Road authorities, orchard owners and grounds contractors mow banks too steep for a person to walk on behind a machine. They need a remote-controlled tracked lawn mower whose operator stands on safe ground. It cuts coarse grass and light scrub in wet, dusty and stony places, from spring to late autumn. It works six hours a day far from mains power.

It travels on a small trailer with side boards, and goes under low branches and guard rails. It must not rut soft turf or throw stones at people. If the radio signal fails or someone presses the stop control, all drives must lose power.

The maker is a small farm-machinery works with its own assembly and paint shop. It can call on the trade's usual suppliers for foundry work, machining, plastics, rubber, sheet metal, welding, forging, hydraulics and electronics.

| Target | Limit |
|---|---|
| Yearly volume | 200 |
| Length × width × height over all | at most 1500 × 1350 × 850 mm |
| Mass, ready to work | at most 400 kg |
| Cutting width | at least 700 mm |
| Cutting height, set by remote control | from 30 mm or less to 130 mm or more |
| Blade tip speed | at most 90 m/s |
| Travel speed | at least 4.5 km/h |
| Slope, in every direction and at every cutting height | 45° |
| Mean ground pressure | at most 15 kPa |
| Heavy mowing between refills | at least 45 minutes |
| Stop control or lost signal | cuts tracks, lift and cutter |

---

**What a 45° bank asks**

I plan for 350 kg. Climbing 45° takes 350 × 9.81 × sin 45° = 2430 N, and about 420 N more for rolling in grass. With the track's cord 105 mm from the sprocket's axis, that is 150 N m per side. Across the slope, the downhill track may carry nearly everything. At the 400 kg limit it then takes 2.8 kN square to the ground and 2.8 kN sideways.

Coarse growth over 770 mm of cut needs about 11 kW at the blades.

**Petrol for the blades, electricity for the tracks**

A battery mower would need about 12 kW. Forty-five minutes is 9 kWh, a pack of some 60 kg, and a six-hour day takes eight of them. A 17 kW petrol V-twin with a 7 litre tank wins.

The engine could stand on the frame. But with 130 mm of deck travel, even belts that run level at mid-height would tilt by 18° over the 203 mm between crankshaft and cutter, and V-belts would jump off. So the engine rides on the deck. Hydraulic track drives would then need a pump on the moving deck and pressure hoses from it. An alternator there needs only loose cables, so the tracks are electric.

**Sprockets above the deck**

The tracks are 170 mm wide on a 1020 mm gauge, which leaves 850 mm between them for an 806 mm deck. A sprocket at idler height would put its gearbox inside the deck. I raise it to 350 mm, and the track becomes a triangle. The gearbox's underside is then at 278 mm, above the deck's top at its highest, 215 mm.

Rails of box tube carry everything. The lower ones are S355 with 4 mm walls, because drive plates and posts are welded to their faces.

**Torque at the sprocket**

Each 1.5 kW motor gives 4.5 N m, and 8.8 N m at peak. Through a 25:1 worm reducer at 73%, that is 82 and 160 N m. A 15:1 reducer would be faster, but its peak is 132 N m before losses, too little for the bank. At 128 rpm and 660 mm a turn the mower makes 5.1 km/h. A spring-applied brake of 8 N m on each motor holds it, with 200 N m for the 128 needed.

The sprocket overhangs its 6205 bearing by 45.5 mm. Track tension and peak pull load it with about 3.6 kN, which bends the 25 mm C45 shaft to 107 MPa. Fatigue at its keyway is still to be worked out.

**Keeping the track on**

Pairs of wheel halves straddle the guide teeth, and a rod runs between the teeth. The rear idler slides in a precision tube against a die spring. Set by 6 mm at 490 N/mm, it pushes with 2940 N; the drive's peak pulls the idler forward with about 2300 N. Running the nut back frees 40 mm for changing a track.

**A deck that lifts, floats and is caught**

The deck hangs on four bell cranks with arms of 105 and 82 mm. A shaft across the machine would keep both sides level, but at the front pivots it would pass through the engine's barrels, and at the rear ones through the fuel tank. So each side has its own actuator, and the controller matches them by their potentiometers.

The worst push comes going downhill at the lowest cut. A 120 kg deck then pulls square to the 105 mm arm, while the rod, which then slopes by 7°, has only 43 mm of lever: 1180 × 105 / 43 / 2 = 1.4 kN a side, against 1.5 kN rated. The deck's mass is an estimate; over 125 kg it needs stronger actuators. The travel uses 98 of the actuator's 100 mm.

A trunnion that slides 28 mm on the lift rod lets the deck ride up over humps. Gas struts of 50 N carry up to a tenth of its weight and damp it. Two M16 flange bolts catch it 3 mm below its lowest setting.

At cut 20 the cranks stand 46° down, so on a 45° climb no weight holds the deck on its setting. The struts, then pushed in to about 70 N, lift it with 66 mm of lever, and its weight adds 630 N mm a side. Each float spring must hold back (70 × 66 + 630) / 43 = 122 N. Set by 33 mm at 6.1 N/mm, it pushes with 200 N; at higher cuts the weight helps it. A spring short enough for a 150 mm lift rod would give 13 N, and struts of 150 N would ask for about 340 N. So the rods are 185 mm long and the struts are light.

**Blades that give way**

Two SPA belts, 125:200, turn the cutter at 2000 rpm. A bar with two swinging blades sweeps a radius of 386 mm, so the tips run at 81 m/s. Each blade weighs about 0.27 kg and pulls on its bush with some 3.7 kN. The bush sits in the bar by a pilot, so its screw takes no shear. The deck's sides and rear wall reach 7 mm below the blades, and a rubber curtain closes the front.

**Processes for 200 a year**

Frame, deck and hood are sawn tube and laser-cut sheet, bent, rolled and welded, which needs jigs but no press tools. Pins, shafts and housings are turned from bar. The wheel halves, 1600 a year of each size, justify two moulds. They are PBT-GF30, which takes up almost no water, so damp doesn't loosen the bearing seats; creep and heat have yet to be reckoned. The 400 sprockets are investment cast, then bored and broached. Engine, clutch, alternator, reducers, motors, actuators, tracks and bearings are bought.

**Power, stops and loose leads**

Two 12 V 40 Ah batteries in series stand between the gearboxes, and a 28 V 70 A alternator charges them. A sealed box above them holds motor driver, control board, two contactors and receiver. Key, stop button and controller, in series, hold two master relays. When these drop, driver, clutch and lift lose their supply and the ignition is earthed. Should the contacts of a single relay weld, all would run on, and should a single contactor's weld, the driver would keep its supply. So there are two of each, with their contacts in series, and the controller checks all four at every start. Leads and the fuel hose reach the deck in free loops longer than its travel.

**Assembly and service**

The frame is welded and coated with its track beams. Adjusters, wheels, drives and batteries follow. The deck is built on a bench with engine and cutter, then lifted in from below and hung on its cranks. Tank, control box and hood come next, and the tracks go on last.

The lid gives access to the tank cap and breakers. A door in the tail lets the batteries out, and a hatch under the crankshaft lets the belts pass below the clutch.

**Check against the brief**

- Size: met, 1354 × 1190 × 749 mm within 1500 × 1350 × 850, from bumper to rear lifting eyes and up to the throttle's knob in mid-swing.
- Mass: 350 kg by estimate (deck 120, tracks and drives 110, the rest 120), to be weighed. Above about 375 kg the drives no longer climb 45°.
- Cutting width: met, 770 mm for 700.
- Cutting height: met, 20 to 150 mm for 30 to 130.
- Tip speed: met, 81 m/s of 90, if the governor keeps the unloaded engine below 3550 rpm.
- Travel speed: met on the level, 5.1 km/h for 4.5.
- Slope: the deck keeps its setting at every cut, by the sum above. The drives' pull, with only 160 N m for the 150 needed, grip on turf and the engine's oil supply at 45° are to be tested. Tipping isn't shown: the centre of gravity must be worked out.
- Ground pressure: met, 3434 N / (2 × 0.17 × 0.95 m²) = 11 kPa, and 12 kPa at 400 kg, of 15.
- Time between refills: about 58 minutes of petrol at 15.4 kW and 0.47 l/kWh, to be tested. But with the right side uphill at 45° the cock runs dry at 70% full, so the tank needs a pick-up that follows the fuel. At the tracks' rated load the batteries fall short of 45, so the controller must slow the tracks between steep runs, until their average draw is what the alternator can feed.
- Stops: wired as asked, with two relays and two contactors, to be tested one by one.
- Thrown stones: to be tested, at the highest cut too.
- Wet and dust: the motors' sealing and the control box's heat are to be settled before release.

Some weak spots stay open. Rated torque climbs only about 17° without pause; steeper runs must be short. Longer ones need stronger motors, driver and alternator; the buyer is yet to be asked. At rated load the track motors draw 150 A against the alternator's 70 A, which would empty the batteries within half an hour, so under lasting load the controller must hold the tracks to under half speed. Each wheel half has one ball bearing, which takes the side load of a traverse as tilt; its life must be worked out. The tension arm follows only 10 mm of belt stretch, so belts must be bought within 2 mm of their length.

The float springs also press the deck down on humps, with 200 N at each lift rod and 370 N at the end of the float, so humps lift it less easily.

design.py (build123d, millimetres) builds the pieces and their assembly, and ends with product, the parts list, where each made piece names the folder of its shop programs. Part 1 of 5:

FILE: design.py
"""Remote-controlled tracked mower. X points forward, Y left, Z up; the origin is on the floor, midway between the idlers."""

from functools import cache
from math import acos, asin, atan2, cos, degrees, dist, hypot, radians, sin, sqrt, tan

from build123d import *


SIDES = (-1, 1)  # right, left
X, Y, Z, BELOW = (1, 0, 0), (0, 1, 0), (0, 0, 1), (0, 0, -1)

# Tracks and wheels
TRACK_Y, TRACK_W, LINKS = 510, 170, 46
LUG_H, CARCASS, CORD, GUIDE_H, GUIDE_GAP, GUIDE_W = 12, 20, 9, 30, 24, 12
POCKET_L, POCKET_H = 38, 17
IDLER_D, IDLER_RECESS, IDLER_BOSS = 212, 168, 95
ROLLER_D, ROLLER_RECESS, ROLLER_BOSS = 140, 104, 76
IDLER_X, ROLLER_XS = 475, (155, -100)
ROLLER_SINK = 1  # the rollers carry the weight, and press into the rubber
IDLER_Z, ROLLER_Z = LUG_H + CARCASS + IDLER_D / 2, LUG_H + CARCASS + ROLLER_D / 2 - ROLLER_SINK
WHEEL_GAP, WHEEL_W, WHEEL_WALL, WHEEL_RIB, WHEEL_RIBS, WHEEL_DRAFT = 54, 30, 4, 2.5, 12, 1
WHEEL_FLOOR, WHEEL_HUB_H, WHEEL_HUB_D, WHEEL_LIP, WHEEL_SEAT = 25, 34, 61, 10, 13
BEARING_BORE, BEARING_D, BEARING_W, BEARING_RING, BEARING_LIP = 25, 52, 15, 33.6, 46  # 6205-2RS
CLIP_D, CLIP_T, CLIP_GROOVE = 55, 2, 2.15  # DIN 472, 52 x 2
SLIP_D, TIGHT_D, WHEEL_BORE = 24.97, 25.015, 51.9
AXLE_D, AXLE_SHOULDER = 30, WHEEL_GAP / 2 + WHEEL_SEAT
AXLE_END = AXLE_SHOULDER + BEARING_W - 1
CAP_D, CAP_T, CAP_BOSS_D, CAP_H = 54, 3, 32, 10
END_TAP, END_DRILL = 23, 29  # M10 holes in shaft ends
SPROCKET_X, SPROCKET_Z, TEETH = -360, 350, 11
SPROCKET_ROOT, SPROCKET_TIP, SPROCKET_W, SPROCKET_WEB, SPROCKET_RECESS = 192, 220, 20, 14, 158
TOOTH_FOOT, TOOTH_TOP, SPROCKET_HUB_D, SPROCKET_HUB = 30, 15, 46, 38
WINDOW_IN, WINDOW_OUT, WINDOW_ANGLE = 38, 71, 50
KEY_W, KEY_H, KEY_SEAT, KEY_TOP = 8, 7, 4, 15.8  # DIN 6885 A on a 25 mm shaft

# Track beams and adjusters
TUBE, WALL = 40, 2.5
BEAM_Z, BEAM_H, BEAM_X, BEAM_PLATE_T = 82, 65, (-200, 265), 5
SPRING_Z = BEAM_Z + BEAM_H + TUBE / 2
BEAM_TOP = SPRING_Z + TUBE / 2
TOP_TUBE_X, GUIDE_TUBE_X, GUIDE_TUBE_WALL, FRONT_PLATE_X, PLATE_FOOT = (16, 420), (-337, -160), 3, 240, 85
SLIDER, SLIDER_X, SLIDER_CAP_T, THICK_WALL, TAKE_UP = 32, (-452, -190), 20, 3, 40
ADJUSTER_ROD_L, ADJUSTER_ROD_HOLE = 220, 25  # the rod's end stays free in the spring plate as the slider takes up its play
SPRING_D, SPRING_BORE, SPRING_WIRE, SPRING_COILS, SPRING_L, SPRING_PLATE_T = 35, 17.5, 8, 10, 94, 6  # a die spring, 100 long when free
SPRING_X = TOP_TUBE_X[0] - SPRING_PLATE_T - SPRING_L
SEAT_T = 4
GUIDE_XS, GUIDE_L, GUIDE_BLOCK_H, GUIDE_BOLT_Z, GUIDE_BOLT_PITCH, GUIDE_WEB_T = (311, -251), 80, 30, 108, 40, 8
GUIDE_ROD_D, GUIDE_ROD_Z, GUIDE_ROD_X, GUIDE_ROD_TIP, GUIDE_ROD_ANGLE, GUIDE_ROD_R = 12, 50, (-335, 385), 30, 40, 24

# Frame
RAIL_Y, RAIL_Z, RAIL_X = 400, 270, (-600, 300)
RAIL_WALL = 4  # of the lower rails, which carry drive plates and posts on their faces
RAIL_TOP, RAIL_IN = RAIL_Z + TUBE / 2, RAIL_Y - TUBE / 2
UPPER_H, UPPER_X = 30, (-200, 574)
UPPER_TOP = RAIL_TOP + UPPER_H
CROSS_XS = (-500, -232)
POST_XS, POST_T, FRONT_POST_T, FRONT_POST_Z = (278, -255), 30, 20, 263  # the front post's head lies low on the rail, 14 clear of the track, which sags 2 to 4 there
POST_RUN, POST_DROPS = TRACK_Y - RAIL_Y - TUBE / 2, (FRONT_POST_Z - BEAM_TOP, RAIL_Z - BEAM_TOP)
FRONT_POST, REAR_POST = ((hypot(POST_RUN, drop), degrees(atan2(drop, POST_RUN))) for drop in POST_DROPS)  # length, slope
CHEEK_Y, SHEET, HOOD_PLAY = 403, 2, 2  # the hood's shell passes between drive plates and stubs with this play on each face
STUB_Y, STUB_Z = CHEEK_Y + SHEET + HOOD_PLAY + TUBE / 2, UPPER_TOP + TUBE / 2
BUMPER, BUMPER_X, BUMPER_Y, BUMPER_Z, BUMPER_R, BUMPER_END = 25, 694, 568, 340, 110, 548
STUB_X, FRONT_TUBE_X = (438, BUMPER_X - BUMPER / 2), 602
REAR_BAR_X, REAR_BAR_Z, REAR_BAR_L = RAIL_X[0] - TUBE / 2, 260, 1030
EYE_PAD_D, EYE_PAD_T, EYE_X, EYE_Y, RAIL_SCREW_X = 32, 12, 495, STUB_Y, 500
DRIVE_PLATE_T, DRIVE_PLATE_X, DRIVE_PLATE_TOP = 8, (-470, -200), 470
DRIVE_PLATE_Y = CHEEK_Y - HOOD_PLAY - DRIVE_PLATE_T
CHEEK_SCREWS = ((-215, 340), (-215, 400), (-450, 385))
TIE, TIE_WALL, TIE_TUBE_X, TIE_TUBE_Z = 30, 2, -224, 445

# Track drives, behind the cheeks
GEAR_W, GEAR_FACES, GEAR_BODY_W, GEAR_HALF, GEAR_FRONT, WORM_X, GEAR_RATIO = 112, 106, 103, 72, 102, 63, 25  # size 63 worm reducer
GEAR_PILOT, GEAR_PCD, GEAR_FACE_D, GEAR_TAP, SPACER_T, MOTOR_Z = 80, 95, 110, 14, 20, 95
GEAR_Y = DRIVE_PLATE_Y - SPACER_T - GEAR_FACES / 2
MOTOR_FLANGE, MOTOR_PCD, MOTOR_D, MOTOR_L, BRAKE_L = 110, 130, 100, 130, 38
HOUSING_Y, HOUSING_D, HOUSING_BORE = DRIVE_PLATE_Y + DRIVE_PLATE_T, 66, 44
HOUSING_FLANGE_D, HOUSING_FLANGE_T, HOUSING_PILOT, HOUSING_PILOT_L = 116, 10, 60, DRIVE_PLATE_T + 6
HOUSING_L = TRACK_Y - SPROCKET_HUB - HOUSING_Y
SHAFT_Y = GEAR_Y - GEAR_W / 2 + 1
SHAFT_L = TRACK_Y + SPROCKET_W / 2 - 1 - SHAFT_Y
SHAFT_COLLAR = (GEAR_W - 1, HOUSING_Y + HOUSING_L - BEARING_W - SHAFT_Y)
SHAFT_KEYS = ((GEAR_W / 2, 63), (SHAFT_L - 24, 40))  # middle, length
END_WASHER_D, END_WASHER_T = 34, 4

# Deck lift
PIVOT_XS, PIVOT_Z, LONG_ARM, SHORT_ARM, ARM_LEAN = (327, -68), 356, 105, 82, 5.6
TOP_DX, TOP_DZ = -SHORT_ARM * sin(radians(ARM_LEAN)), SHORT_ARM * cos(radians(ARM_LEAN))
CRANK_Y, CRANK_T, BRACKET_Y, BRACKET_T, BRACKET_HOLE, HANGER_Y, HANGER_T, HANGER_TAB = 343, 10, 388, 6, 50, 356, 6, 30
PIVOT_D, PIVOT_BUSH_D, PIVOT_BUSH_L, THRUST_D, THRUST_T = 20, 23, 10, 30, 1.5  # flanged wrapped bushes, ISO 3547
PIVOT_HUB_D, PIVOT_PLAY, PIVOT_HEAD, PIVOT_TAP, SLEEVE_D, TIP_SLEEVE_L = 32, 0.5, 5, 28, 16, 12
PIVOT_HUB_L = BRACKET_Y - PIVOT_PLAY - THRUST_T - CRANK_Y
ROD_Y, ROD_Z, ROD_OVERHANG, ROD_HOLE_X = 322, PIVOT_Z + TOP_DZ, 18, 7
TRUNNION_X, TRUNNION_Z, TRUNNION_D, TRUNNION_L, TRUNNION_FLATS, LUG_T, LUG_GAP, LUG_REAR, LUG_FRONT = 86, 490, 20, 32, 16, 5, 20, 24, 60
RAM_END_X, LIFT_ROD_L, LIFT_ROD_IN, PUSH_SLEEVE_L = 37, 185, 24, 16
FLOAT_D, FLOAT_WIRE, FLOAT_COILS, FLOAT_L = 18.5, 2.5, 18, 80  # the float spring, 113 long when free
FLOAT = TRUNNION_FLATS / 2 + FLOAT_L - LUG_FRONT
STRUT_X, STRUT_Y, STRUT_D, STRUT_ROD_D, STRUT_BODY, STRUT_EYE_D, STRUT_EYE_W = 240, 295, 18, 8, 160, 20, 20
STRUT_PIN_D, STRUT_PIN_HEAD, STRUT_TAP, STRUT_POST_D = 12, 3, 24, 22
STRUT_ENDS, STRUT_RANGE = ((PIVOT_XS[1] + BRACKET_HOLE, PIVOT_Z), (STRUT_X, ROD_Z)), (200, 320)
CUT_Z, CUT_RANGE = 95, (20, 150)
LIFT = [degrees(asin((z - CUT_Z) / LONG_ARM)) for z in CUT_RANGE]
STROKE = [hypot(TRUNNION_X - TOP_DX + SHORT_ARM * sin(radians(a - ARM_LEAN)) - TIE_TUBE_X, SHORT_ARM * cos(radians(a - ARM_LEAN)) - TOP_DZ) - TRUNNION_X + TIE_TUBE_X for a in LIFT]
CATCH_X, CATCH_Y, CATCH_Z, CATCH_T, CATCH_SWING = 460, 320, 398, 5, 32
CATCH_SLOT, CATCH_L, CATCH_THREAD, CATCH_HEAD_H, CATCH_FLANGE_D, CATCH_FLANGE_T = 27, 260, 57, 15.2, 34.5, 2.4  # the slot clears the deck's side play, and an EN 1665 flange head spans it
BUFFER_D, BUFFER_H, BUFFER_X, BUFFER_Y = 25, 30, -251, 300  # they meet a cross tube 5 above the highest cut

# Deck and cutter
DECK_Z, DECK_T, DECK_HALF, DECK_REAR, SKIRT_Z = 160, 3, 403, -480, 88
MOUTH_X, LIP_X, LIP_Z, LIP_L, CURTAIN_LEAN = 470, 654, 300, 42, 15
CURTAIN_H, CURTAIN_TOP, CURTAIN_BOLT, FLAP_T, FLAP_W, SLIT_START = 202, 10, 28, 4, 81, 60
CURTAIN_BOLT_YS = (-392, *(392 - 81.5 * k for k in range(9, -1, -1)))
REAR_BOLT_Z, REAR_BOLT_YS, REAR_FLAP_Z = 110, tuple(range(-375, 376, 150)), 76
ENGINE_X, ENGINE_Z, ENGINE_PCD, CRANKSHAFT_D = 180, 262, 254, 25.4
PLATFORM_X, PLATFORM_HALF, PLATFORM_FOOT, PLATFORM_T = (-45, 350), 300, 348, 5
PLATFORM_BOLTS = [(x, s * 328) for s in SIDES for x in (-15, 285)]
ALT_X, ALT_Y, ALT_EAR, ALT_SWING, TORQUE_ARM = 125, -208, 85, (-3, 7), 150
SPINDLE_X, ARM_AT, ARM_L, ARM_TAIL, ARM_ANGLE, ARM_SWING = -23, (250, -140), 150, 70, 166, 12  # the tension arm bears on the back of the slack run
TENSION_SPRING_D, TENSION_WIRE, TENSION_COILS, TENSION_SPRING_L, DRAW_BOLT_L = 27, 4, 13, 110, 70  # 86 long in its hooks when free
GUARD_X, GUARD_HALF, GUARD_H, GUARD_T, GUARD_SCREWS = (-135, -47), 122, 64, 1.5, [(x, s * 138) for s in SIDES for x in (-124, -62)]
END_COVER_FOOT, END_COVER_Y, CLUTCH_LEAD = 28, 230, (185, 222)
END_COVER_SCREWS = [(x + way * 16, s * END_COVER_Y) for x, way in zip(PLATFORM_X, SIDES) for s in SIDES]
HATCH_D, HATCH_COVER_D, HATCH_PCD, RIB, RIB_XS = 170, 210, 192, (40, 15, 2), (-96, 50)
GUSSET = ((0, 0), (34, 0), (34, 5), (9, 28), (6, 60), (0, 60))
BELT_ZS, CLUTCH_PITCH, SPINDLE_PITCH, TENSIONER_D = (177, 192), 125, 200, 100
ALT_BELT_Z, DRIVER_PITCH, ALT_PITCH, SPA = 243, 140, 63, (12.7, 10, 2.8)  # SPA groove and belt: width, depth, pitch line
PIPE_D, PIPE_WALL, PIPE_R, PIPE_AT, PIPE_Z, PIPE_END_Y = 30, 1.5, 45, (456, 170), (372, 450), 400
BLADE_T, BLADE_W, BLADE_L, BLADE_PIVOT, BLADE_EDGE, BLADE_BEVEL, BLADE_LAND = 5, 60, 130, 255, 40, 25, 1
BAR_Z, BAR_T, BAR_W, BAR_END_W, BAR_BOLTS = CUT_Z + BLADE_T + 1, 10, 90, 56, 52
BUSH_D, BUSH_FLANGE_D, BUSH_FLANGE_T, BUSH_PILOT_D, BUSH_PILOT_L, SUNK_HEAD = 26, 40, 4, 16, 8, 26.9
HUB_D, HUB_PILOT, HUB_H, CUP_D, CUP_H = 100, 45, 23, 88, 10
LOW_BEARING_Z, HIGH_BEARING_Z, PULLEY_H = 128, 178, 26
BIG_D, BIG_W, BIG_RING, BIG_LIP, BIG_COLLAR, BIG_CLIP_D = 62, 17, 37, 55, 33, 65  # 6305-2RS, and DIN 472, 62 x 2
CARTRIDGE_D, CARTRIDGE_FLANGE_D, CARTRIDGE_FLANGE_T, CARTRIDGE_PCD, CARTRIDGE_Z = 78, 120, 10, 100, (125.5, 200)
SPINDLE_Z = BAR_Z + 1
SPINDLE_L = HIGH_BEARING_Z + BIG_W + PULLEY_H - 1 - SPINDLE_Z
SPINDLE_KEYS = ((12, 20), (SPINDLE_L - 12.5, 20))
ARM_Z = ENGINE_Z - PLATFORM_T - PIVOT_PLAY - THRUST_T - PIVOT_HUB_L

# Hood
NOSE, NOSE_R, NOSE_ARC, RIM_W, RIM_START = (526, 460), 108, (-80, 55.5), 25, 63.5
TAIL, TAIL_R, TAIL_END, TAIL_DROP = (-445, 503), 125, 213, 100
FRONT_SLOPE, REAR_SLOPE, FRONT_LEVEL, WINDOW_R = 14.6, 10.8, 115.5, 84
HOOD_RAIL_W, HOOD_RAIL_H, FRONT_RAIL_U, REAR_RAIL_U = 28, 14, (-568, 20), (0, 472)
HOOD_RAIL_Y, PANEL_HALF = CHEEK_Y - HOOD_RAIL_W / 2, CHEEK_Y - 0.5
TOP_LEVEL, TAIL_LEVEL = FRONT_LEVEL - HOOD_RAIL_H, TAIL_R - HOOD_RAIL_H
TOP_U, TOP_SCREWS, FRONT_RAIL_SCREWS = (-548, 33), (-532, -402, -272, -142, -12), (-505, -295)
TAIL_SCREWS, REAR_RAIL_SCREWS, TAIL_LUG_ANGLES, TAIL_LUG_R, TAIL_LUG_T = (25, 95), (174, 367), (113, 190), 100, 8
HUMP_H, HUMP_TOP, HUMP_FOOT, HUMP_SETBACK, LID_HUMP, LID_T = 18, 170, 222, 26, 22, 1.5
VENT_U, VENT_PITCH, VENT_W, VENT_SLANT, VENTS = -253, 37, 24, 12, ((296, 64), (307, 80), (308, 78), (310, 76), (312, 66))  # across, length
INTAKE_U, INTAKE_L, INTAKE_W, INTAKE_H, INTAKE_HOLE = -307, 258, 260, 42, 216
GRILLE_T, GRILLE_PITCH, GRILLE_GROOVE, GRILLE_FLOOR, GRILLE_GROOVES, GRILLE_SLOT = 15, 14, 8, 5, 17, 98
GRILLE_SCREWS = [(s * 7 * GRILLE_PITCH, t * 118) for s in SIDES for t in SIDES]
HINGE_U, HINGE_Y, HINGE_RISE, HINGE_L, LID_U, LID_HALF, LID_OPEN = 119.5, 302, 8, 48, 520, 372, 90
HINGE_SCREW_U, HINGE_SCREW_PITCH = 18, 28
HINGE_BAR_W, HINGE_BAR_T, HINGE_BAR_HALF = 22, 5, 360
BOW, BOW_WALL, BOW_U = 20, 1.5, 460
LAMP_Y, LAMP_Z, LAMP_X, LAMP_HOLE_W, LAMP_ARC, SHELF_Z, SHELF_T = 241, 475, 622, 160, (-5.5, 22.3), 439, 5
LAMP_SCREW_X, LAMP_SCREW_PITCH = 555, 110
STOP_AT, ANTENNA_AT, KEY_AT = (40, 0), (50, -129), (24, -342)
THROTTLE, THROTTLE_SCREWS, THROTTLE_ANGLE, THROTTLE_SWING, THROTTLE_ARM = (263, 97), ((-25, -14), (25, -14)), 128, 60, 85
FOOT_X, FOOT_SCREW, FOOT_T, RIVET_NUT = (505, 545), (525, 391), 4, (6, 9, 15)
SOCKET_AT, SOCKET_D, CAP_TAB = (-287, 578), 16, 20
WINDOW_CORNER, WINDOW_U = (-22, 528), -503
DOOR_HALF, DOOR_TOP, DOOR_LAP, DOOR_SCREW_PITCH, METER_Y = 175, 192, 22, 70, -235  # the batteries come out through it
CLAWS = (
    ((-459, 599), (-424, 574), (-417, 568), (-393, 571), (-400, 560), (-339, 513), (-412, 552), (-426, 550), (-436, 567)),
    ((-469, 565), (-434, 537), (-416, 518), (-377, 516), (-388, 507), (-374, 487), (-413, 509), (-430, 510), (-445, 529)),
    ((-464, 515), (-438, 503), (-408, 490), (-390, 465), (-416, 479), (-436, 485)),
)

# Batteries, tank and control bay
TRAY_X, TRAY_HALF, TRAY_FLANGE, TRAY_T, TRAY_TALL = (-515, -55), 172, 208, 3, (-470, -262)
FLOOR_Z = RAIL_TOP + TRAY_T
BATTERY, BATTERY_X, BATTERY_Y = (197, 165, 170), -351, 82.5  # 12 V 40 Ah
TANK, TANK_WALL, TANK_X, TANK_STRAP_X, TANK_WAIST = (155, 256, 200), 3, -127, -155, 8
STRAP_W, STRAP_FOOT, STOP_T, STOP_H = 30, 18, 5, 30
PAD_L, PAD_T, PAD_GAP = 150, 6, 4  # foam, squeezed by a third
COCK_AT = (-85, 322)
BOX_X, BOX_Z, BOX, BOX_T, BOX_FLANGE = -356, 480, (228, 470, 90), 2, 20
GASKET_T, GASKET_W, COVER_RIM = 6, 10, 15  # foam, squeezed by a third
BOX_FLOOR, COVER_Z = BOX_Z + BOX_T, BOX[2] + 2 / 3 * GASKET_T
BOX_BOLTS = [(x, s * 194) for s in SIDES for x in (-450, -274)]
DRIVER_AT, DRIVER, DRIVER_SCREWS = (-412, 0), (100, 130, 55), [(s * 38, t * 72) for s in SIDES for t in SIDES]
BOARD_AT, BOARD, BOARD_T, BOARD_HOLES, STANDOFF = (-352, -138), (130, 110), 1.6, [(s * 60, t * 50) for s in SIDES for t in SIDES], 10
PLUGS = {"supply": (38, 55), "contactor": (12, 55), "right": (65, -31), "clutch": (65, -11), "left": (65, 9), "engine": (65, 33), "lamps": (46, -55),  # on the board, where their leads leave it
         "driver": (-20, -49), "receiver": (-42, -49), "stop": (-59, -18), "key": (-59, -4), "meter": (-59, 10)}
CONTACTOR_AT, SECOND_CONTACTOR_AT, MINUS_POST_AT, RECEIVER_AT, FOOT_PITCH = (-383, 108), (-322, 73), (-322, -40), (-380, -214), 64  # the second contactor stands crosswise
BREAKER_YS, BREAKER, BREAKER_PITCH, FUSE_YS, FUSE_D, GLAND_Y, WALL_Z = (120, 35), (44, 40), 62, (-30, -62), 16, 198, 44
COVER_SCREWS = [(x, s * (BOX[1] / 2 + 12)) for s in SIDES for x in (-84, 84)]
SMALL_GROMMET, GLAND_SIZES = (7, 11), {40: (46, 32), 32: (36, 19.2), 20: (24, 12.2)}  # thread: across flats, bore

# Standard fasteners: across flats and head, nut and lock-nut heights; socket and button heads; plain and wedge-lock washers; clinch nuts; clearance holes; tap drills
HEX = {6: (10, 4, 5.2, 7), 8: (13, 5.3, 6.8, 9.2), 10: (16, 6.4, 8.4, 11.4), 11.1: (15.9, 7), 12: (18, 7.5, 10.8, 14.4), 16: (24, 10, 14.8, 20)}
SOCKET = {3: (5.5, 2.5), 4: (7, 3), 5: (8.5, 4), 6: (10, 5), 8: (13, 6)}
BUTTON = {4: (7.6, 2.2, 2.5), 5: (9.5, 2.75, 3), 6: (10.5, 3.3, 4), 8: (14, 4.4, 5)}
WASHER = {8: (8.4, 16, 1.6), 10: (10.5, 20, 2), 12: (13, 24, 2.5)}
LOCK_WASHER = {8: (8.7, 13.5, 2), 10: (10.7, 16.6, 2)}
CLINCH = {4: (7.9, 2, 5.4), 5: (8.7, 2, 6.4), 6: (11, 4, 8.7)}
CLEAR = {3: 3.4, 4: 4.5, 5: 5.5, 6: 6.6, 8: 9, 10: 11, 12: 13, 16: 17}
CORE = {4: 3.3, 5: 4.2, 6: 5, 8: 6.8, 10: 8.5, 12: 10.2, 16: 14}
UP = (Align.CENTER, Align.CENTER, Align.MIN)
DOWN = (Align.CENTER, Align.CENTER, Align.MAX)


# ---------------------------------------------------------------- sketches

def polar(r, angle, centre=(0, 0)):
    return centre[0] + r * cos(radians(angle)), centre[1] + r * sin(radians(angle))


def face_up(wire, holes=()):
    face = Face(wire, holes)
    return face if face.normal_at().Z > 0 else -face


def shape(*corners):
    """A face through corners (x, y), or (x, y, radius) where they are rounded."""
    points, spans, edges = [Vector(c[0], c[1]) for c in corners], [], []
    for k, (corner, p) in enumerate(zip(corners, points)):
        if len(corner) < 3 or not corner[2]:
            spans.append((p, p))
            continue
        a, b = (points[k - 1] - p).normalized(), (points[(k + 1) % len(points)] - p).normalized()
        half, r = radians(a.get_angle(b)) / 2, corner[2]
        spans.append((p + a * (r / tan(half)), p + (a + b).normalized() * (r / sin(half) - r), p + b * (r / tan(half))))
    for span, following in zip(spans, spans[1:] + spans[:1]):
        if len(span) == 3:
            edges.append(Edge.make_three_point_arc(*span))
        if (span[-1] - following[0]).length > 1e-6:
            edges.append(Edge.make_line(span[-1], following[0]))
    return face_up(Wire(edges))


def profile(*corners):
    """Half the section of a round piece, as (radius, z), ready to revolve about Z."""
    return Plane.XZ * shape(*corners)


def strip(points, t, r):
    """The section of a bent sheet: one face runs through the points, the metal lies to their left, r is the inner radius."""
    ways = [(Vector(*b) - Vector(*a)).normalized() for a, b in zip(points, points[1:])]
    near, far = [], []
    for p, a, b in zip(points, ways[:1] + ways, ways + ways[-1:]):
        q, turn = Vector(*p) + Vector(-a.Y - b.Y, a.X + b.X) * (t / (1 + a.dot(b))), a.cross(b).Z
        radii = (0, 0) if abs(turn) < 1e-9 else (r + t, r) if turn > 0 else (r, r + t)
        near.append((*p, radii[0]))
        far.append((q.X, q.Y, radii[1]))
    return shape(*near, *far[::-1])


def sector(inner, outer, start, end):
    arcs = [Edge.make_three_point_arc(*(polar(r, a) for a in (start, (start + end) / 2, end))) for r in (inner, outer)]
    return face_up(Wire([*arcs, *(Edge.make_line(polar(inner, a), polar(outer, a)) for a in (start, end))]))


def wrap(circles):
    """The taut loop round circles (x, y, r), given anticlockwise: an arc on each and a tangent to the next. A circle outside the loop has a negative r."""
    leaves = [degrees(atan2(b[1] - a[1], b[0] - a[0]) - acos((a[2] - b[2]) / dist(a[:2], b[:2]))) for a, b in zip(circles, circles[1:] + circles[:1])]
    edges = []
    for k, (c, following) in enumerate(zip(circles, circles[1:] + circles[:1])):
        start, sweep_angle = leaves[k - 1], (leaves[k] - leaves[k - 1]) % 360 - 360 * (c[2] < 0)
        edges.append(Edge.make_three_point_arc(*(polar(c[2], start + f * sweep_angle, c) for f in (0, 0.5, 1))))
        edges.append(Edge.make_line(polar(c[2], leaves[k], c), polar(following[2], leaves[k], following)))
    return Wire(edges)


def box_section(w, h, wall):
    with BuildSketch() as section:
        RectangleRounded(w, h, 1.5 * wall)
        RectangleRounded(w - 2 * wall, h - 2 * wall, 0.5 * wall, mode=Mode.SUBTRACT)
    return section.sketch


def tube(w, h, wall, length, holes=()):
    """Box tube along Z, w along X. holes: (z, offset, diameter, "X" or "Y"), through both walls."""
    with BuildPart() as part:
        extrude(box_section(w, h, wall), amount=length)
        for z, offset, d, axis in holes:
            with Locations((0, offset, z) if axis == "X" else (offset, 0, z)):
                Cylinder(d / 2, 2 * max(w, h), rotation=(0, 90, 0) if axis == "X" else (90, 0, 0), mode=Mode.SUBTRACT)
    return part.part


def plate(outline, t, holes=()):
    """A flat piece on z = 0. holes: (x, y, diameter)."""
    with BuildPart() as part:
        with BuildSketch():
            add(outline)
            for x, y, d in holes:
                with Locations((x, y)):
                    Circle(d / 2, mode=Mode.SUBTRACT)
        extrude(amount=t)
    return part.part


def oblong(x0, y0, x1, y1, r=0):
    return shape((x0, y0, r), (x1, y0, r), (x1, y1, r), (x0, y1, r))


def turned(corners):
    with BuildPart() as part:
        revolve(profile(*corners), Axis.Z)
    return part.part


def ring(bore, d, length, edge=0.5):
    """The profile of a plain sleeve with its edges broken."""
    a, b = bore / 2, d / 2
    return [(a + edge, 0), (b - edge, 0), (b, edge), (b, length - edge), (b - edge, length), (a + edge, length), (a, length - edge), (a, edge)]


def pan(length, width, height, t):
    """A sheet tray on z = 0 with four walls bent up and open corners."""
    with BuildPart() as part:
        for plane, across, along in ((Plane.XZ, length, width), (Plane.YZ, width, length)):
            extrude(plane * strip([(-across / 2, height), (-across / 2, 0), (across / 2, 0), (across / 2, height)], t, t), amount=along / 2 - 3 * t, both=True)
    return part.part


def closed_pan(length, width, height, t, flange=0):
    """The same with its walls run on to meet at the corners, where they are welded; the two short walls may have a flange turned out."""
    lips = [[(s * (width / 2 + flange), height - t), (s * width / 2, height - t)] if flange else [(s * width / 2, height)] for s in SIDES]
    with BuildPart() as part:
        extrude(Plane.XZ * strip([(-length / 2, height), (-length / 2, 0), (length / 2, 0), (length / 2, height)], t, t), amount=width / 2 - 2.25 * t, both=True)
        extrude(Plane.YZ * strip([*lips[0], (-width / 2, 0), (width / 2, 0), *lips[1][::-1]], t, t), amount=length / 2 - 2.25 * t, both=True)
        with Locations(*((s * (length - t) / 2, 0, 2.5 * t) for s in SIDES)):
            Box(t, width, height - 2.5 * t, align=UP)
    return part.part


def coil(d, wire, coils, length):
    """A compression spring on z = 0, with both ends ground square; wire is its section."""
    pitch, r = length / coils, (d - wire.bounding_box().size.X) / 2
    with BuildPart() as part:
        with BuildLine() as path:
            Helix(pitch, length + 2 * pitch, r, center=(0, 0, -pitch))
        sweep(Plane.XZ * Pos(r, -pitch) * wire, path.line, is_frenet=True)
        Box(2 * d, 2 * d, length, align=UP, mode=Mode.INTERSECT)
    return part.part


def span(ends):
    return ends[1] - ends[0]


def square(size):
    return [(s * size / 2, t * size / 2) for s in SIDES for t in SIDES]


def bolt_circle(d):
    return square(d / sqrt(2))


# ---------------------------------------------------------------- places

def place(origin, z_dir=(0, 0, 1), x_dir=(1, 0, 0)):
    return Plane(origin=origin, x_dir=x_dir, z_dir=z_dir).location


def upright(side, y, t, x=0, z=0):
    """For a plate drawn in side view, which lies from y to y + t out from the middle."""
    return place((x, side * y + (t if side > 0 else 0), z), (0, -1, 0))


def outward(side, x, y, z, way=1):
    return place((x, side * y, z), (0, side * way, 0))


def inward(side, x, y, z):
    return outward(side, x, y, z, -1)


def forward(x, y, z, way=1):
    return place((x, y, z), (way, 0, 0), (0, way, 0))


def across(x, half, z):
    return place((x, -half, z), (0, 1, 0), (-1, 0, 0))


def downward(x, y, z):
    return place((x, y, z), (0, 0, -1))


def xyz(location):
    return [round(v, 3) for v in location.position]


def xz(location):
    return location.position.X, location.position.Z


FLIP = Rot(180, 0, 0)
FRONT = Pos(NOSE[0], 0, NOSE[1]) * Rot(0, FRONT_SLOPE, 0)  # x along the front slope, z square to it
REAR = Pos(TAIL[0], 0, TAIL[1]) * Rot(0, -REAR_SLOPE, 0)
UNDER_TAIL = Pos(TAIL[0], 0, TAIL[1]) * Rot(0, 90 - TAIL_END, 0) * Pos(-TAIL_DROP / 2, 0, TAIL_LEVEL)
LIP = Pos(LIP_X, 0, LIP_Z) * Rot(0, 90 + CURTAIN_LEAN, 0)  # x down the curtain, z out of it


# ---------------------------------------------------------------- standard parts

def hexagon(flats, height, at=0):
    """A chamfered hexagon, as of a bolt's head or a nut."""
    corner = flats / sqrt(3)
    edge = corner - flats / 2
    with BuildPart() as part:
        with BuildSketch(Plane.XY.offset(at)):
            RegularPolygon(corner, 6)
        extrude(amount=height)
        revolve(profile((0, at), (corner + 1, at), (corner + 1, at + height - edge - 1.1), (flats / 2 - 0.1, at + height), (0, at + height)), Axis.Z, mode=Mode.INTERSECT)
    return part.part


@cache
def make_bolt(d, length):
    with BuildPart() as part:
        add(hexagon(*HEX[d][:2]))
        Cylinder(d / 2, length, align=DOWN)
    return part.part


@cache
def make_catch_bolt():  # M16, with a flange head
    flats, rim = HEX[16][0], CATCH_FLANGE_D / 2
    with BuildPart() as part:
        add(hexagon(flats, CATCH_HEAD_H))
        revolve(profile((0, 0), (rim, 0), (rim, CATCH_FLANGE_T), (flats / 2 - 1, 2 * CATCH_FLANGE_T), (0, 2 * CATCH_FLANGE_T)), Axis.Z)
        Cylinder(8, CATCH_L, align=DOWN)
    return part.part


@cache
def make_socket_screw(d, length):
    head, key = SOCKET[d]
    with BuildPart() as part:
        Cylinder(head / 2, d, align=UP)
        Cylinder(d / 2, length, align=DOWN)
        with BuildSketch(Plane.XY.offset(d)):
            RegularPolygon(key / sqrt(3), 6)
        extrude(amount=-0.55 * d, mode=Mode.SUBTRACT)
    return part.part


@cache
def make_sunk_screw():  # ISO 10642, M12 x 40
    with BuildPart() as part:
        revolve(profile((0, -40), (6, -40), (6, 6 - SUNK_HEAD / 2), (SUNK_HEAD / 2 - 0.01, 0), (0, 0)), Axis.Z)
        with BuildSketch():
            RegularPolygon(8 / sqrt(3), 6)
        extrude(amount=-4.5, mode=Mode.SUBTRACT)
    return part.part


@cache
def make_shoulder_screw():  # ISO 7379, 10 x 30, M8
    with BuildPart() as part:
        revolve(profile((0, -43), (4, -43), (4, -30), (4.98, -30), (4.98, 0), (8, 0), (8, 7), (0, 7)), Axis.Z)
        with BuildSketch(Plane.XY.offset(7)):
            RegularPolygon(5 / sqrt(3), 6)
        extrude(amount=-4, mode=Mode.SUBTRACT)
    return part.part


@cache
def make_button_screw(d, length):
    head, height, key = BUTTON[d]
    with BuildPart() as part:
        revolve(profile((0, -length), (d / 2, -length), (d / 2, 0), (head / 2, 0), (head / 2, 0.3 * height), (0.3 * head, height, 0.2 * d), (0, height)), Axis.Z)
        with BuildSketch(Plane.XY.offset(height)):
            RegularPolygon(key / sqrt(3), 6)
        extrude(amount=-0.6 * height, mode=Mode.SUBTRACT)
    return part.part


@cache
def make_nut(d, height=None, lock=False):
    flats, _, plain, tall = HEX[d]
    with BuildPart() as part:
        add(hexagon(flats, height or plain))
        if lock:
            Cylinder(0.44 * flats, tall, align=UP)
        Hole(d / 2)
    return part.part


@cache
def make_washer(bore, d, t):
    with BuildPart() as part:
        Cylinder(d / 2, t, align=UP)
        Hole(bore / 2)
    return part.part


@cache
def make_clinch_nut(d):
    body, height, shank = CLINCH[d]
    return turned([(d / 2, -0.9), (shank / 2, -0.9), (shank / 2, 0), (body / 2, 0), (body / 2, height), (d / 2, height)])


@cache
def make_threaded_rod(d, length):
    with BuildPart() as part:
        Cylinder(d / 2, length, align=DOWN)
    return part.part


@cache
def make_key(length):
    """A parallel key in its seat on a 25 mm shaft along Z, on the +X side."""
    with BuildPart() as part:
        with BuildSketch(Plane.YZ.offset(BEARING_BORE / 2 - KEY_SEAT)):
            SlotOverall(length, KEY_W, rotation=90)
        extrude(amount=KEY_H)
    return part.part


def make_bearing_inner(d=BEARING_RING, w=BEARING_W):
    return turned(ring(BEARING_BORE, d, w, 0.6))


def make_bearing_outer(inner=BEARING_RING, d=BEARING_D, w=BEARING_W):
    return turned(ring(inner + 0.4, d, w, 0.6))


@cache
def make_circlip(bore=BEARING_LIP, d=CLIP_D):
    with BuildPart() as part:
        extrude(sector(bore / 2, d / 2, 12, 348), amount=CLIP_T)
        with Locations(*(polar(bore / 2 + 1.5, a) for a in (18, 342))):
            Hole(1)
    return part.part


@cache
def make_eye_bolt():  # DIN 580, M12
    with BuildPart() as part:
        with Locations((0, 0, 26)):
            Torus(21, 6, rotation=(90, 0, 0))
        Cone(15, 11, 9, align=UP)
        Cylinder(6, 20.5, align=DOWN)
    return part.part


@cache
def make_tube_plug(w, h, wall):
    with BuildPart() as part:
        with BuildSketch():
            RectangleRounded(w, h, 1.5 * wall)
        extrude(amount=3)
        extrude(box_section(w - 2 * wall, h - 2 * wall, 1.5), amount=-12)
    return part.part


# ---------------------------------------------------------------- frame

def make_lower_rail():
    return tube(TUBE, TUBE, RAIL_WALL, span(RAIL_X))


UPPER_HOLES = [(RAIL_SCREW_X - UPPER_X[0], 0, RIVET_NUT[1], "X"), (FOOT_SCREW[0] - UPPER_X[0], RAIL_Y - FOOT_SCREW[1], RIVET_NUT[1], "Y")]


def make_upper_rail():
    """Drilled through, so that it serves on the left when it is turned over."""
    return tube(TUBE, UPPER_H, WALL, span(UPPER_X), UPPER_HOLES)


def make_cross_tube():
    return tube(TUBE, TUBE, WALL, 2 * RAIL_IN)


REAR_BAR_HOLES = [(REAR_BAR_L / 2 + s * EYE_Y, 0, CLEAR[12], "Y") for s in SIDES]


def make_rear_bar():
    return tube(TUBE, TUBE, WALL, REAR_BAR_L, REAR_BAR_HOLES)


STUB_HOLES = [(EYE_X - STUB_X[0], 0, 18, "Y")]


def make_bumper_stub():
    return tube(TUBE, TUBE, WALL, span(STUB_X), STUB_HOLES)


def make_front_tube():
    return tube(BUMPER, BUMPER, THICK_WALL, 2 * STUB_Y - TUBE)


def make_bumper():
    with BuildPart() as part:
        with BuildLine() as path:
            FilletPolyline((BUMPER_END, -BUMPER_Y), (BUMPER_X, -BUMPER_Y), (BUMPER_X, BUMPER_Y), (BUMPER_END, BUMPER_Y), radius=BUMPER_R)
        sweep(Plane.YZ.offset(BUMPER_END) * Pos(-BUMPER_Y, 0) * box_section(BUMPER, BUMPER, THICK_WALL), path.line)
    return part.part


def post(section, length, slope):
    """Mitred to stand against the rail's side and on the beam's top."""
    with BuildPart() as part:
        extrude(Plane.XY.offset(-TUBE) * section, amount=length + 2 * TUBE)
        split(bisect_by=Plane((0, 0, 0), z_dir=(-sin(radians(slope)), 0, cos(radians(slope)))))
        split(bisect_by=Plane((0, 0, length), z_dir=(-cos(radians(slope)), 0, -sin(radians(slope)))))
    return part.part


def make_post():
    return post(box_section(POST_T, TUBE, THICK_WALL), *REAR_POST)


def make_front_post():
    """Solid, and so thinner than the rear one."""
    return post(oblong(-FRONT_POST_T / 2, -TUBE / 2, FRONT_POST_T / 2, TUBE / 2), *FRONT_POST)


def make_eye_pad():
    return plate(Circle(EYE_PAD_D / 2), EYE_PAD_T, [(0, 0, 12)])


def make_drive_plate():
    x0, x1 = DRIVE_PLATE_X
    outline = shape((x0, RAIL_TOP), (x1, RAIL_TOP), (x1, DRIVE_PLATE_TOP, 8), (x1 - 60, DRIVE_PLATE_TOP, 20), (x0, 410, 20))
    gear = [(SPROCKET_X + x, SPROCKET_Z + z, CLEAR[8]) for x, z in bolt_circle(GEAR_PCD)]
    return plate(outline, DRIVE_PLATE_T, [(SPROCKET_X, SPROCKET_Z, HOUSING_PILOT + 0.4), *gear, *((x, z, 6) for x, z in CHEEK_SCREWS)])


def make_tie_tube():
    return tube(TIE, TIE, TIE_WALL, 2 * DRIVE_PLATE_Y)


def make_clevis_lug():
    foot = TIE_TUBE_Z + TIE / 2 - TRUNNION_Z
    return plate(shape((-12, foot), (12, foot), (12, 12, 12), (-12, 12, 12)), LUG_T, [(0, 0, 10.3)])


def make_pivot_bracket():
    """Its tail points to the middle of the machine; the rear one carries the gas strut there."""
    foot = UPPER_TOP - PIVOT_Z
    return plate(shape((-66, foot), (20, foot), (20, 20, 20), (-20, 20, 20), (-66, 13, 14)), BRACKET_T, [(0, 0, CLEAR[12]), (-BRACKET_HOLE, 0, CLEAR[8])])


def make_catch_lug():
    """The slot lets the catch bolt follow the deck's arc."""
    with BuildPart() as part:
        with BuildSketch():
            add(shape((-40, 0), (-40, 82, 14), (40, 82, 14), (40, 0)))
            with Locations((0, RAIL_IN - CATCH_Y)):
                SlotCenterToCenter(CATCH_SWING + 4, CATCH_SLOT, mode=Mode.SUBTRACT)
        extrude(amount=CATCH_T)
    return part.part


# ---------------------------------------------------------------- track beams and adjusters

BEAM_HOLES = [(x - BEAM_X[0], ROLLER_Z - BEAM_Z - BEAM_H / 2, AXLE_D, "X") for x in ROLLER_XS]


def make_beam_tube():
    return tube(TUBE, BEAM_H, WALL, span(BEAM_X), BEAM_HOLES)


def make_top_tube():
    return tube(TUBE, TUBE, WALL, span(TOP_TUBE_X))


def make_guide_tube():
    """Guide tube and slider are precision tube, EN 10305-5, with the inner seam removed: 1 of play a side, 0.4 at the worst."""
    return tube(TUBE, TUBE, GUIDE_TUBE_WALL, span(GUIDE_TUBE_X))


def guide_bolts(x):
    return [x + s * GUIDE_BOLT_PITCH / 2 for s in SIDES]


def make_front_beam_plate():
    outline = shape((FRONT_PLATE_X, PLATE_FOOT, 4), (IDLER_X + 5, PLATE_FOOT, 20), (IDLER_X + 38, IDLER_Z, 30), (IDLER_X + 5, BEAM_TOP, 20), (FRONT_PLATE_X, BEAM_TOP))
    return plate(outline, BEAM_PLATE_T, [(IDLER_X, IDLER_Z, AXLE_D + 0.2), *((x, GUIDE_BOLT_Z, CLEAR[10]) for x in guide_bolts(GUIDE_XS[0]))])


def make_rear_beam_plate():
    x0, x1 = GUIDE_TUBE_X
    return plate(shape((x0, PLATE_FOOT, 6), (x1, PLATE_FOOT, 4), (x1, BEAM_TOP), (x0, BEAM_TOP)), BEAM_PLATE_T, [(x, GUIDE_BOLT_Z, CLEAR[10]) for x in guide_bolts(GUIDE_XS[1])])


def make_spring_plate():
    return plate(oblong(-TUBE / 2, -TUBE / 2, TUBE / 2, TUBE / 2, 3), SPRING_PLATE_T, [(0, 0, ADJUSTER_ROD_HOLE)])


def shaft(length, collar, pressed=(False, False), seat=BEARING_W, collar_d=AXLE_D):
    """The outside of a 25 mm shaft from z = 0, with a collar between two seats; a bearing whose inner ring turns is pressed on (m5)."""
    a, b, c = SLIP_D / 2, TIGHT_D / 2, collar_d / 2 - 0.05
    low, high = ([(b, z), (b, z + s * seat), (a, z + s * (seat + 1))] if tight else [(a, z)] for z, s, tight in zip(collar, SIDES, pressed))
    return [(a - 1, 0), (a, 1), *low[::-1], (c - 0.3, collar[0]), (c, collar[0] + 0.3), (c, collar[1] - 0.3), (c - 0.3, collar[1]), *high, (a, length - 1), (a - 1, length)]


def tapped_shaft(outside, keys=()):
    """A shaft with an M10 hole in each end and seats for its keys."""
    length = outside[-1][1]
    hole = [(5, 0), (5, END_TAP), (CORE[10] / 2, END_TAP), (CORE[10] / 2, END_DRILL), (0, END_DRILL + 2.5)]
    with BuildPart() as part:
        revolve(profile(*outside, *((r, length - z) for r, z in hole), *hole[::-1]), Axis.Z)
        for z, key in keys:
            with Locations((0, 0, z)):
                add(make_key(key), mode=Mode.SUBTRACT)
    return part.part


AXLE = shaft(2 * AXLE_END, (AXLE_END - AXLE_SHOULDER, AXLE_END + AXLE_SHOULDER))


def make_axle():
    return tapped_shaft(AXLE)


def make_slider():
    return tube(SLIDER, SLIDER, THICK_WALL, span(SLIDER_X))


def make_slider_cap():
    half = SLIDER / 2 - 1.5
    return plate(oblong(-half, -half, half, half, 3), SLIDER_CAP_T, [(0, 0, 16)])


def make_carrier_plate():
    front, top, low = GUIDE_TUBE_X[0] - TAKE_UP, SPRING_Z + SLIDER / 2 - 3, SPRING_Z - SLIDER / 2 + 3
    outline = shape((front, top), (-IDLER_X - 8, top, 15), (-IDLER_X - 32, IDLER_Z, 30), (-IDLER_X - 12, IDLER_Z - 28, 15), (-IDLER_X + 25, IDLER_Z - 28, 15), (front - 15, low, 8), (front, low))
    return plate(outline, BEAM_PLATE_T, [(-IDLER_X, IDLER_Z, AXLE_D + 0.2)])


def make_track_spring():
    return coil(SPRING_D, RectangleRounded((SPRING_D - SPRING_BORE) / 2, SPRING_WIRE, 2), SPRING_COILS, SPRING_L)


SPRING_SEAT = ring(CLEAR[16], SPRING_D - 1, SEAT_T, 0.3)


def make_spring_seat():
    return turned(SPRING_SEAT)


def make_guide_block():
    """Solid, so that its bolts can be drawn tight."""
    with BuildPart() as part:
        Box(TUBE, GUIDE_BLOCK_H, GUIDE_L, align=UP)
        with Locations(*((0, 0, z) for z in guide_bolts(GUIDE_L / 2))):
            Cylinder(CLEAR[10] / 2, TUBE, rotation=(0, 90, 0), mode=Mode.SUBTRACT)
    return part.part


def make_guide_web():
    return plate(oblong(2 - GUIDE_L / 2, GUIDE_ROD_Z + GUIDE_ROD_D / 2, GUIDE_L / 2 - 2, GUIDE_BOLT_Z - GUIDE_BLOCK_H / 2), GUIDE_WEB_T)


GUIDE_ROD_LEG = GUIDE_ROD_TIP + GUIDE_ROD_R * tan(radians(GUIDE_ROD_ANGLE / 2))
GUIDE_ROD = [polar(GUIDE_ROD_LEG, 180 - GUIDE_ROD_ANGLE, (GUIDE_ROD_X[0], 0)), (GUIDE_ROD_X[0], 0), (GUIDE_ROD_X[1], 0), polar(GUIDE_ROD_LEG, GUIDE_ROD_ANGLE, (GUIDE_ROD_X[1], 0))]


def make_guide_rod():
    """Runs between the track's guide teeth and keeps the track on."""
    with BuildPart() as part:
        with BuildLine() as path:
            FilletPolyline(*GUIDE_ROD, radius=GUIDE_ROD_R)
        with BuildSketch(Plane((*GUIDE_ROD[0], 0), z_dir=(*polar(1, -GUIDE_ROD_ANGLE), 0))):
            Circle(GUIDE_ROD_D / 2)
        sweep(path=path.line)
    return part.part

# ---------------------------------------------------------------- wheels, sprockets and tracks

def clip_groove(z, bore, d=CLIP_D):
    return [(bore / 2, z + CLIP_GROOVE), (d / 2, z + CLIP_GROOVE), (d / 2, z), (bore / 2, z)]


WHEEL_BORE_PROFILE = [(WHEEL_BORE / 2 + 0.5, WHEEL_HUB_H), (WHEEL_BORE / 2, WHEEL_HUB_H - 0.5), *clip_groove(WHEEL_SEAT + BEARING_W, WHEEL_BORE),
                      (WHEEL_BORE / 2, WHEEL_SEAT), (BEARING_LIP / 2, WHEEL_SEAT), (BEARING_LIP / 2, WHEEL_LIP)]


def wheel(d, recess, boss, bore=WHEEL_BORE_PROFILE):
    """One half of a wheel: a moulded shell, open and ribbed toward the beam, with a bored hub."""
    w, lean = WHEEL_WALL, tan(radians(WHEEL_DRAFT))
    r, a, b = d / 2, recess / 2, boss / 2
    outside = [(r, 0), (r - WHEEL_W * lean, WHEEL_W, 3), (a + 2, WHEEL_W, 3), (a - 2, WHEEL_FLOOR, 3), (b + 3, WHEEL_FLOOR, 2), (b, WHEEL_HUB_H, 2)]
    inside = [(WHEEL_HUB_D / 2 - 0.4, WHEEL_LIP), (WHEEL_HUB_D / 2, WHEEL_HUB_H - w, 1), (b - 3, WHEEL_HUB_H - w, 1), (b, WHEEL_FLOOR - w, 3), (a, WHEEL_FLOOR - w, 3),
              (a + 4, WHEEL_W - w, 2), (r - w - WHEEL_W * lean, WHEEL_W - w, 2), (r - w, 0)]
    rib = shape((WHEEL_HUB_D / 2 - 1, WHEEL_LIP + 1), (r - w + 1, WHEEL_LIP + 1), (r - w + 1, WHEEL_W - 2), (a + 4, WHEEL_W - 2), (a, WHEEL_FLOOR - 2),
                (b, WHEEL_FLOOR - 2), (b - 2, WHEEL_HUB_H - 2), (WHEEL_HUB_D / 2 - 1, WHEEL_HUB_H - 2))
    with BuildPart(mode=Mode.PRIVATE) as one_rib:
        extrude(Plane.XZ * rib, amount=WHEEL_RIB, both=True)
        extrude(Plane.YZ * shape((-WHEEL_RIB / 2, WHEEL_LIP), (WHEEL_RIB / 2, WHEEL_LIP), (WHEEL_RIB / 2 + 0.3, WHEEL_HUB_H), (-WHEEL_RIB / 2 - 0.3, WHEEL_HUB_H)), amount=r, mode=Mode.INTERSECT)
    with BuildPart() as part:
        revolve(profile(*outside, *bore, *inside), Axis.Z)
        with PolarLocations(0, WHEEL_RIBS, 15):
            add(one_rib.part)
    return part.part


def make_idler():
    return wheel(IDLER_D, IDLER_RECESS, IDLER_BOSS)


def make_roller():
    return wheel(ROLLER_D, ROLLER_RECESS, ROLLER_BOSS)


HUB_CAP = [(CLEAR[10] / 2, 0), (CAP_BOSS_D / 2 - 0.5, 0), (CAP_BOSS_D / 2, 0.5), (CAP_BOSS_D / 2, CAP_H - CAP_T), (CAP_D / 2, CAP_H - CAP_T),
           (CAP_D / 2, CAP_H - 1), (CAP_D / 2 - 1, CAP_H), (CLEAR[10] / 2, CAP_H)]


def make_hub_cap():
    return turned(HUB_CAP)


def keyed_bore(d=BEARING_BORE, key=KEY_W, top=KEY_TOP):
    with BuildSketch() as bore:
        Circle(d / 2)
        Rectangle(top, key, align=(Align.MIN, Align.CENTER))
    return bore.sketch


SPROCKET_BORE = [(BEARING_BORE / 2 + 0.5, SPROCKET_W / 2), (BEARING_BORE / 2, SPROCKET_W / 2 - 0.5), (BEARING_BORE / 2, 0.5 - SPROCKET_HUB), (BEARING_BORE / 2 + 0.5, -SPROCKET_HUB)]


def make_sprocket():
    """Eleven teeth, four windows, and a keyed hub that bears on the bearing's inner ring."""
    root, tip, half, web, hub = SPROCKET_ROOT / 2, SPROCKET_TIP / 2, SPROCKET_W / 2, SPROCKET_WEB / 2, SPROCKET_HUB_D / 2
    tooth = shape((root - 4, -TOOTH_FOOT / 2), (tip, -TOOTH_TOP / 2, 4), (tip, TOOTH_TOP / 2, 4), (root - 4, TOOTH_FOOT / 2))
    window = shape((*polar(WINDOW_IN, -22), 6), (*polar(WINDOW_OUT + 1, -32), 7), (WINDOW_OUT + 4, 0, 45), (*polar(WINDOW_OUT + 1, 32), 7), (*polar(WINDOW_IN, 22), 6))
    with BuildPart() as part:
        with BuildSketch():
            Circle(root)
            with PolarLocations(0, TEETH):
                add(tooth)
            with PolarLocations(0, 4, WINDOW_ANGLE):
                add(window, mode=Mode.SUBTRACT)
            Circle(hub, mode=Mode.SUBTRACT)
        extrude(amount=half, both=True)
        for s in SIDES:
            revolve(profile((0, s * web), (SPROCKET_RECESS / 2 - 3, s * web, 3), (SPROCKET_RECESS / 2, s * half), (0, s * half)), Axis.Z, mode=Mode.SUBTRACT)
        revolve(profile(*SPROCKET_BORE, (BEARING_RING / 2, -SPROCKET_HUB), (BEARING_RING / 2, 2 - SPROCKET_HUB, 1), (hub, 2 - SPROCKET_HUB), (hub, -web - 3), (hub + 3, -web), (hub + 3, web), (hub, half)), Axis.Z)
        extrude(keyed_bore(), amount=SPROCKET_HUB, both=True, mode=Mode.SUBTRACT)
    return part.part


def track_loop(offset):
    """The track's line, offset outward from its inner face."""
    return wrap([(SPROCKET_X, SPROCKET_Z, SPROCKET_ROOT / 2 + offset), (-IDLER_X, IDLER_Z, IDLER_D / 2 + offset), (IDLER_X, IDLER_Z, IDLER_D / 2 + offset)])


def make_track():
    """Endless rubber track, drawn in side view: staggered forked lugs, two rows of guide teeth, and pockets between the core bars."""
    cord, half = track_loop(CORD), TRACK_W / 2
    start = cord.param_at_point((SPROCKET_X, SPROCKET_Z + SPROCKET_ROOT / 2 + CORD, 0))

    def link(k):  # x along the track, y across it, z out of it
        t = (start + k / LINKS) % 1
        way = cord.tangent_at(t)
        return place(cord.position_at(t), (way.Y, -way.X, 0), way)

    tread = [(3, half - 7), (1, 62), (-8, 48), (-26, 33), (-20, 21), (-6, 26), (-3, 14), (10, 16), (10, 40), (18, 56), (20, half - 7)]
    with BuildPart(mode=Mode.PRIVATE) as lug:
        extrude(Plane.XY.offset(CARCASS - CORD - 3) * shape(*tread), amount=LUG_H + 5, taper=14)
    with BuildPart(mode=Mode.PRIVATE) as tooth:
        extrude(Plane.XZ * shape((-11, 3 - CORD), (-3, -CORD - GUIDE_H), (3, -CORD - GUIDE_H), (11, 3 - CORD)), amount=GUIDE_W / 2, both=True)
    with BuildPart() as part:
        extrude(face_up(track_loop(CARCASS), [track_loop(0)]), amount=half, both=True)
        with Locations(*(link(k) * Pos(0, 0, POCKET_H - CORD) for k in range(LINKS))):
            Box(POCKET_L, GUIDE_GAP - 1, POCKET_H + 4, align=DOWN, mode=Mode.SUBTRACT)
        other_lug = lug.part.mirror(Plane.XZ)
        add([*(link(k) * lug.part for k in range(LINKS)), *(link(k + 0.5) * other_lug for k in range(LINKS)),
             *(link(k + 0.5) * Pos(0, s * (GUIDE_GAP + GUIDE_W) / 2) * tooth.part for k in range(LINKS) for s in SIDES)])
        extrude(face_up(track_loop(CARCASS + LUG_H)), amount=TRACK_W, both=True, mode=Mode.INTERSECT)
    return part.part


# ---------------------------------------------------------------- track drives

DRIVE_SHAFT = shaft(SHAFT_L, SHAFT_COLLAR, pressed=(False, True))


def make_drive_shaft():
    return tapped_shaft(DRIVE_SHAFT, SHAFT_KEYS)


DRIVE_HOUSING = [(HOUSING_BORE / 2, -HOUSING_PILOT_L), (HOUSING_PILOT / 2 - 1, -HOUSING_PILOT_L), (HOUSING_PILOT / 2 - 0.04, 1 - HOUSING_PILOT_L), (HOUSING_PILOT / 2 - 0.04, 0),
                 (HOUSING_FLANGE_D / 2, 0), (HOUSING_FLANGE_D / 2, HOUSING_FLANGE_T - 1),
                 (HOUSING_FLANGE_D / 2 - 1, HOUSING_FLANGE_T), (HOUSING_D / 2 + 2, HOUSING_FLANGE_T), (HOUSING_D / 2, HOUSING_FLANGE_T + 2), (HOUSING_D / 2, HOUSING_L - 1), (HOUSING_D / 2 - 1, HOUSING_L),
                 (BEARING_D / 2 + 1, HOUSING_L), (BEARING_D / 2, HOUSING_L - 1), (BEARING_D / 2, HOUSING_L - BEARING_W - 0.5), (HOUSING_BORE / 2, HOUSING_L - BEARING_W - 0.5)]
REDUCER_SPACER = [(HOUSING_PILOT / 2 + 0.5, 0), (HOUSING_FLANGE_D / 2 - 0.5, 0), (HOUSING_FLANGE_D / 2, 0.5), (HOUSING_FLANGE_D / 2, SPACER_T - 0.5), (HOUSING_FLANGE_D / 2 - 0.5, SPACER_T),
                  (GEAR_PILOT / 2 + 0.5, SPACER_T), (GEAR_PILOT / 2, SPACER_T - 0.5), (GEAR_PILOT / 2, SPACER_T - 4), (HOUSING_PILOT / 2, SPACER_T - 4), (HOUSING_PILOT / 2, 0.5)]


def on_reducer(corners):
    with BuildPart() as part:
        revolve(profile(*corners), Axis.Z)
        with Locations(*bolt_circle(GEAR_PCD)):
            Hole(CLEAR[8] / 2)
    return part.part


def make_drive_housing():
    """Its bearing floats endwise; the reducer locates the shaft."""
    return on_reducer(DRIVE_HOUSING)


def make_reducer_spacer():
    """Holds the reducer clear of the rail, and centres it on the housing's pilot."""
    return on_reducer(REDUCER_SPACER)


def make_end_washer():
    return plate(Circle(END_WASHER_D / 2), END_WASHER_T, [(0, 0, CLEAR[10])])


def make_reducer_case():
    """Drawn in side view about the output axis; the worm stands ahead of it."""
    worm_axis = Plane((WORM_X, 0, 0), x_dir=(1, 0, 0), z_dir=(0, 1, 0))
    with BuildPart() as part:
        extrude(oblong(-GEAR_HALF, -GEAR_HALF, GEAR_FRONT, GEAR_HALF, 14), amount=GEAR_BODY_W / 2, both=True)
        with Locations(*((GEAR_FRONT, 0, z) for z in (-30, -15, 0, 15, 30))):
            Box(12, 110, 7, mode=Mode.SUBTRACT)  # cooling ribs
        Cylinder(GEAR_FACE_D / 2, GEAR_FACES)
        Cylinder(GEAR_PILOT / 2 - 0.02, GEAR_W - 1)
        with Locations(worm_axis):
            Cylinder(36, MOTOR_Z, align=UP)
            with Locations((0, 0, MOTOR_Z)):
                Box(MOTOR_FLANGE, MOTOR_FLANGE, 12, align=DOWN)
                Cylinder(15.05, MOTOR_Z + 62, align=DOWN, mode=Mode.SUBTRACT)
                with Locations(*bolt_circle(MOTOR_PCD)):
                    Cylinder(4, 12, align=DOWN, mode=Mode.SUBTRACT)
            Cylinder(19, 70, mode=Mode.SUBTRACT)
        Cylinder(53, 44, mode=Mode.SUBTRACT)
        Cylinder(20.05, GEAR_W, mode=Mode.SUBTRACT)
        with Locations(*((x, y, s * GEAR_FACES / 2) for x, y in bolt_circle(GEAR_PCD) for s in SIDES)):
            Cylinder(4, 2 * GEAR_TAP, mode=Mode.SUBTRACT)
    return part.part


def make_reducer_wheel():
    with BuildPart() as part:
        Cylinder(20, GEAR_W)
        Cylinder(47.5, 30)
        extrude(keyed_bore(), amount=GEAR_W, both=True, mode=Mode.SUBTRACT)
    return part.part


def make_reducer_worm():
    with BuildPart() as part:
        Cylinder(15, MOTOR_Z + 61.9, align=DOWN)
        extrude(keyed_bore(19, 6, 12.3), amount=-40, mode=Mode.SUBTRACT)
    return part.part


def make_motor_stator():
    with BuildPart() as part:
        extrude(oblong(-MOTOR_FLANGE / 2, -MOTOR_FLANGE / 2, MOTOR_FLANGE / 2, MOTOR_FLANGE / 2, 8), amount=10)
        Cylinder(MOTOR_D / 2, MOTOR_L, align=UP)
        with Locations(*bolt_circle(MOTOR_PCD)):
            Hole(CLEAR[8] / 2)
        with Locations((0, 0, 20)):
            Cylinder(28.5, MOTOR_L - 40, align=UP, mode=Mode.SUBTRACT)
        Hole(9.55)
    return part.part


def make_motor_rotor():
    with BuildPart() as part:
        revolve(profile((0, -40), (9.5, -40), (9.5, 20.2), (28, 20.2), (28, MOTOR_L - 20.2), (9.5, MOTOR_L - 20.2), (9.5, MOTOR_L + 8), (38, MOTOR_L + 8), (38, MOTOR_L + 14), (0, MOTOR_L + 14)), Axis.Z)
        with Locations((9, 0, -22)):
            Box(6, 6, 28)  # its key
    return part.part


def make_motor_brake():
    return turned([(0, BRAKE_L), (MOTOR_D / 2 - 2, BRAKE_L, 4), (MOTOR_D / 2 - 2, 0), (10, 0), (10, 7.7), (40, 7.7), (40, 14.3), (0, 14.3)])


# ---------------------------------------------------------------- deck lift

def make_bell_crank():
    with BuildPart() as part:
        with BuildSketch():
            add(face_up(wrap([(0, 0, 22), (TOP_DX, TOP_DZ, 16), (-LONG_ARM, 0, 16)])))
            add(shape((-22, 10, 5), (-20, 62, 5), (-82, 10, 5)), mode=Mode.SUBTRACT)
            for at, d in (((0, 0), PIVOT_HUB_D + 0.2), ((TOP_DX, TOP_DZ), CLEAR[10]), ((-LONG_ARM, 0), 10)):
                with Locations(at):
                    Circle(d / 2, mode=Mode.SUBTRACT)
        extrude(amount=CRANK_T)
    return part.part
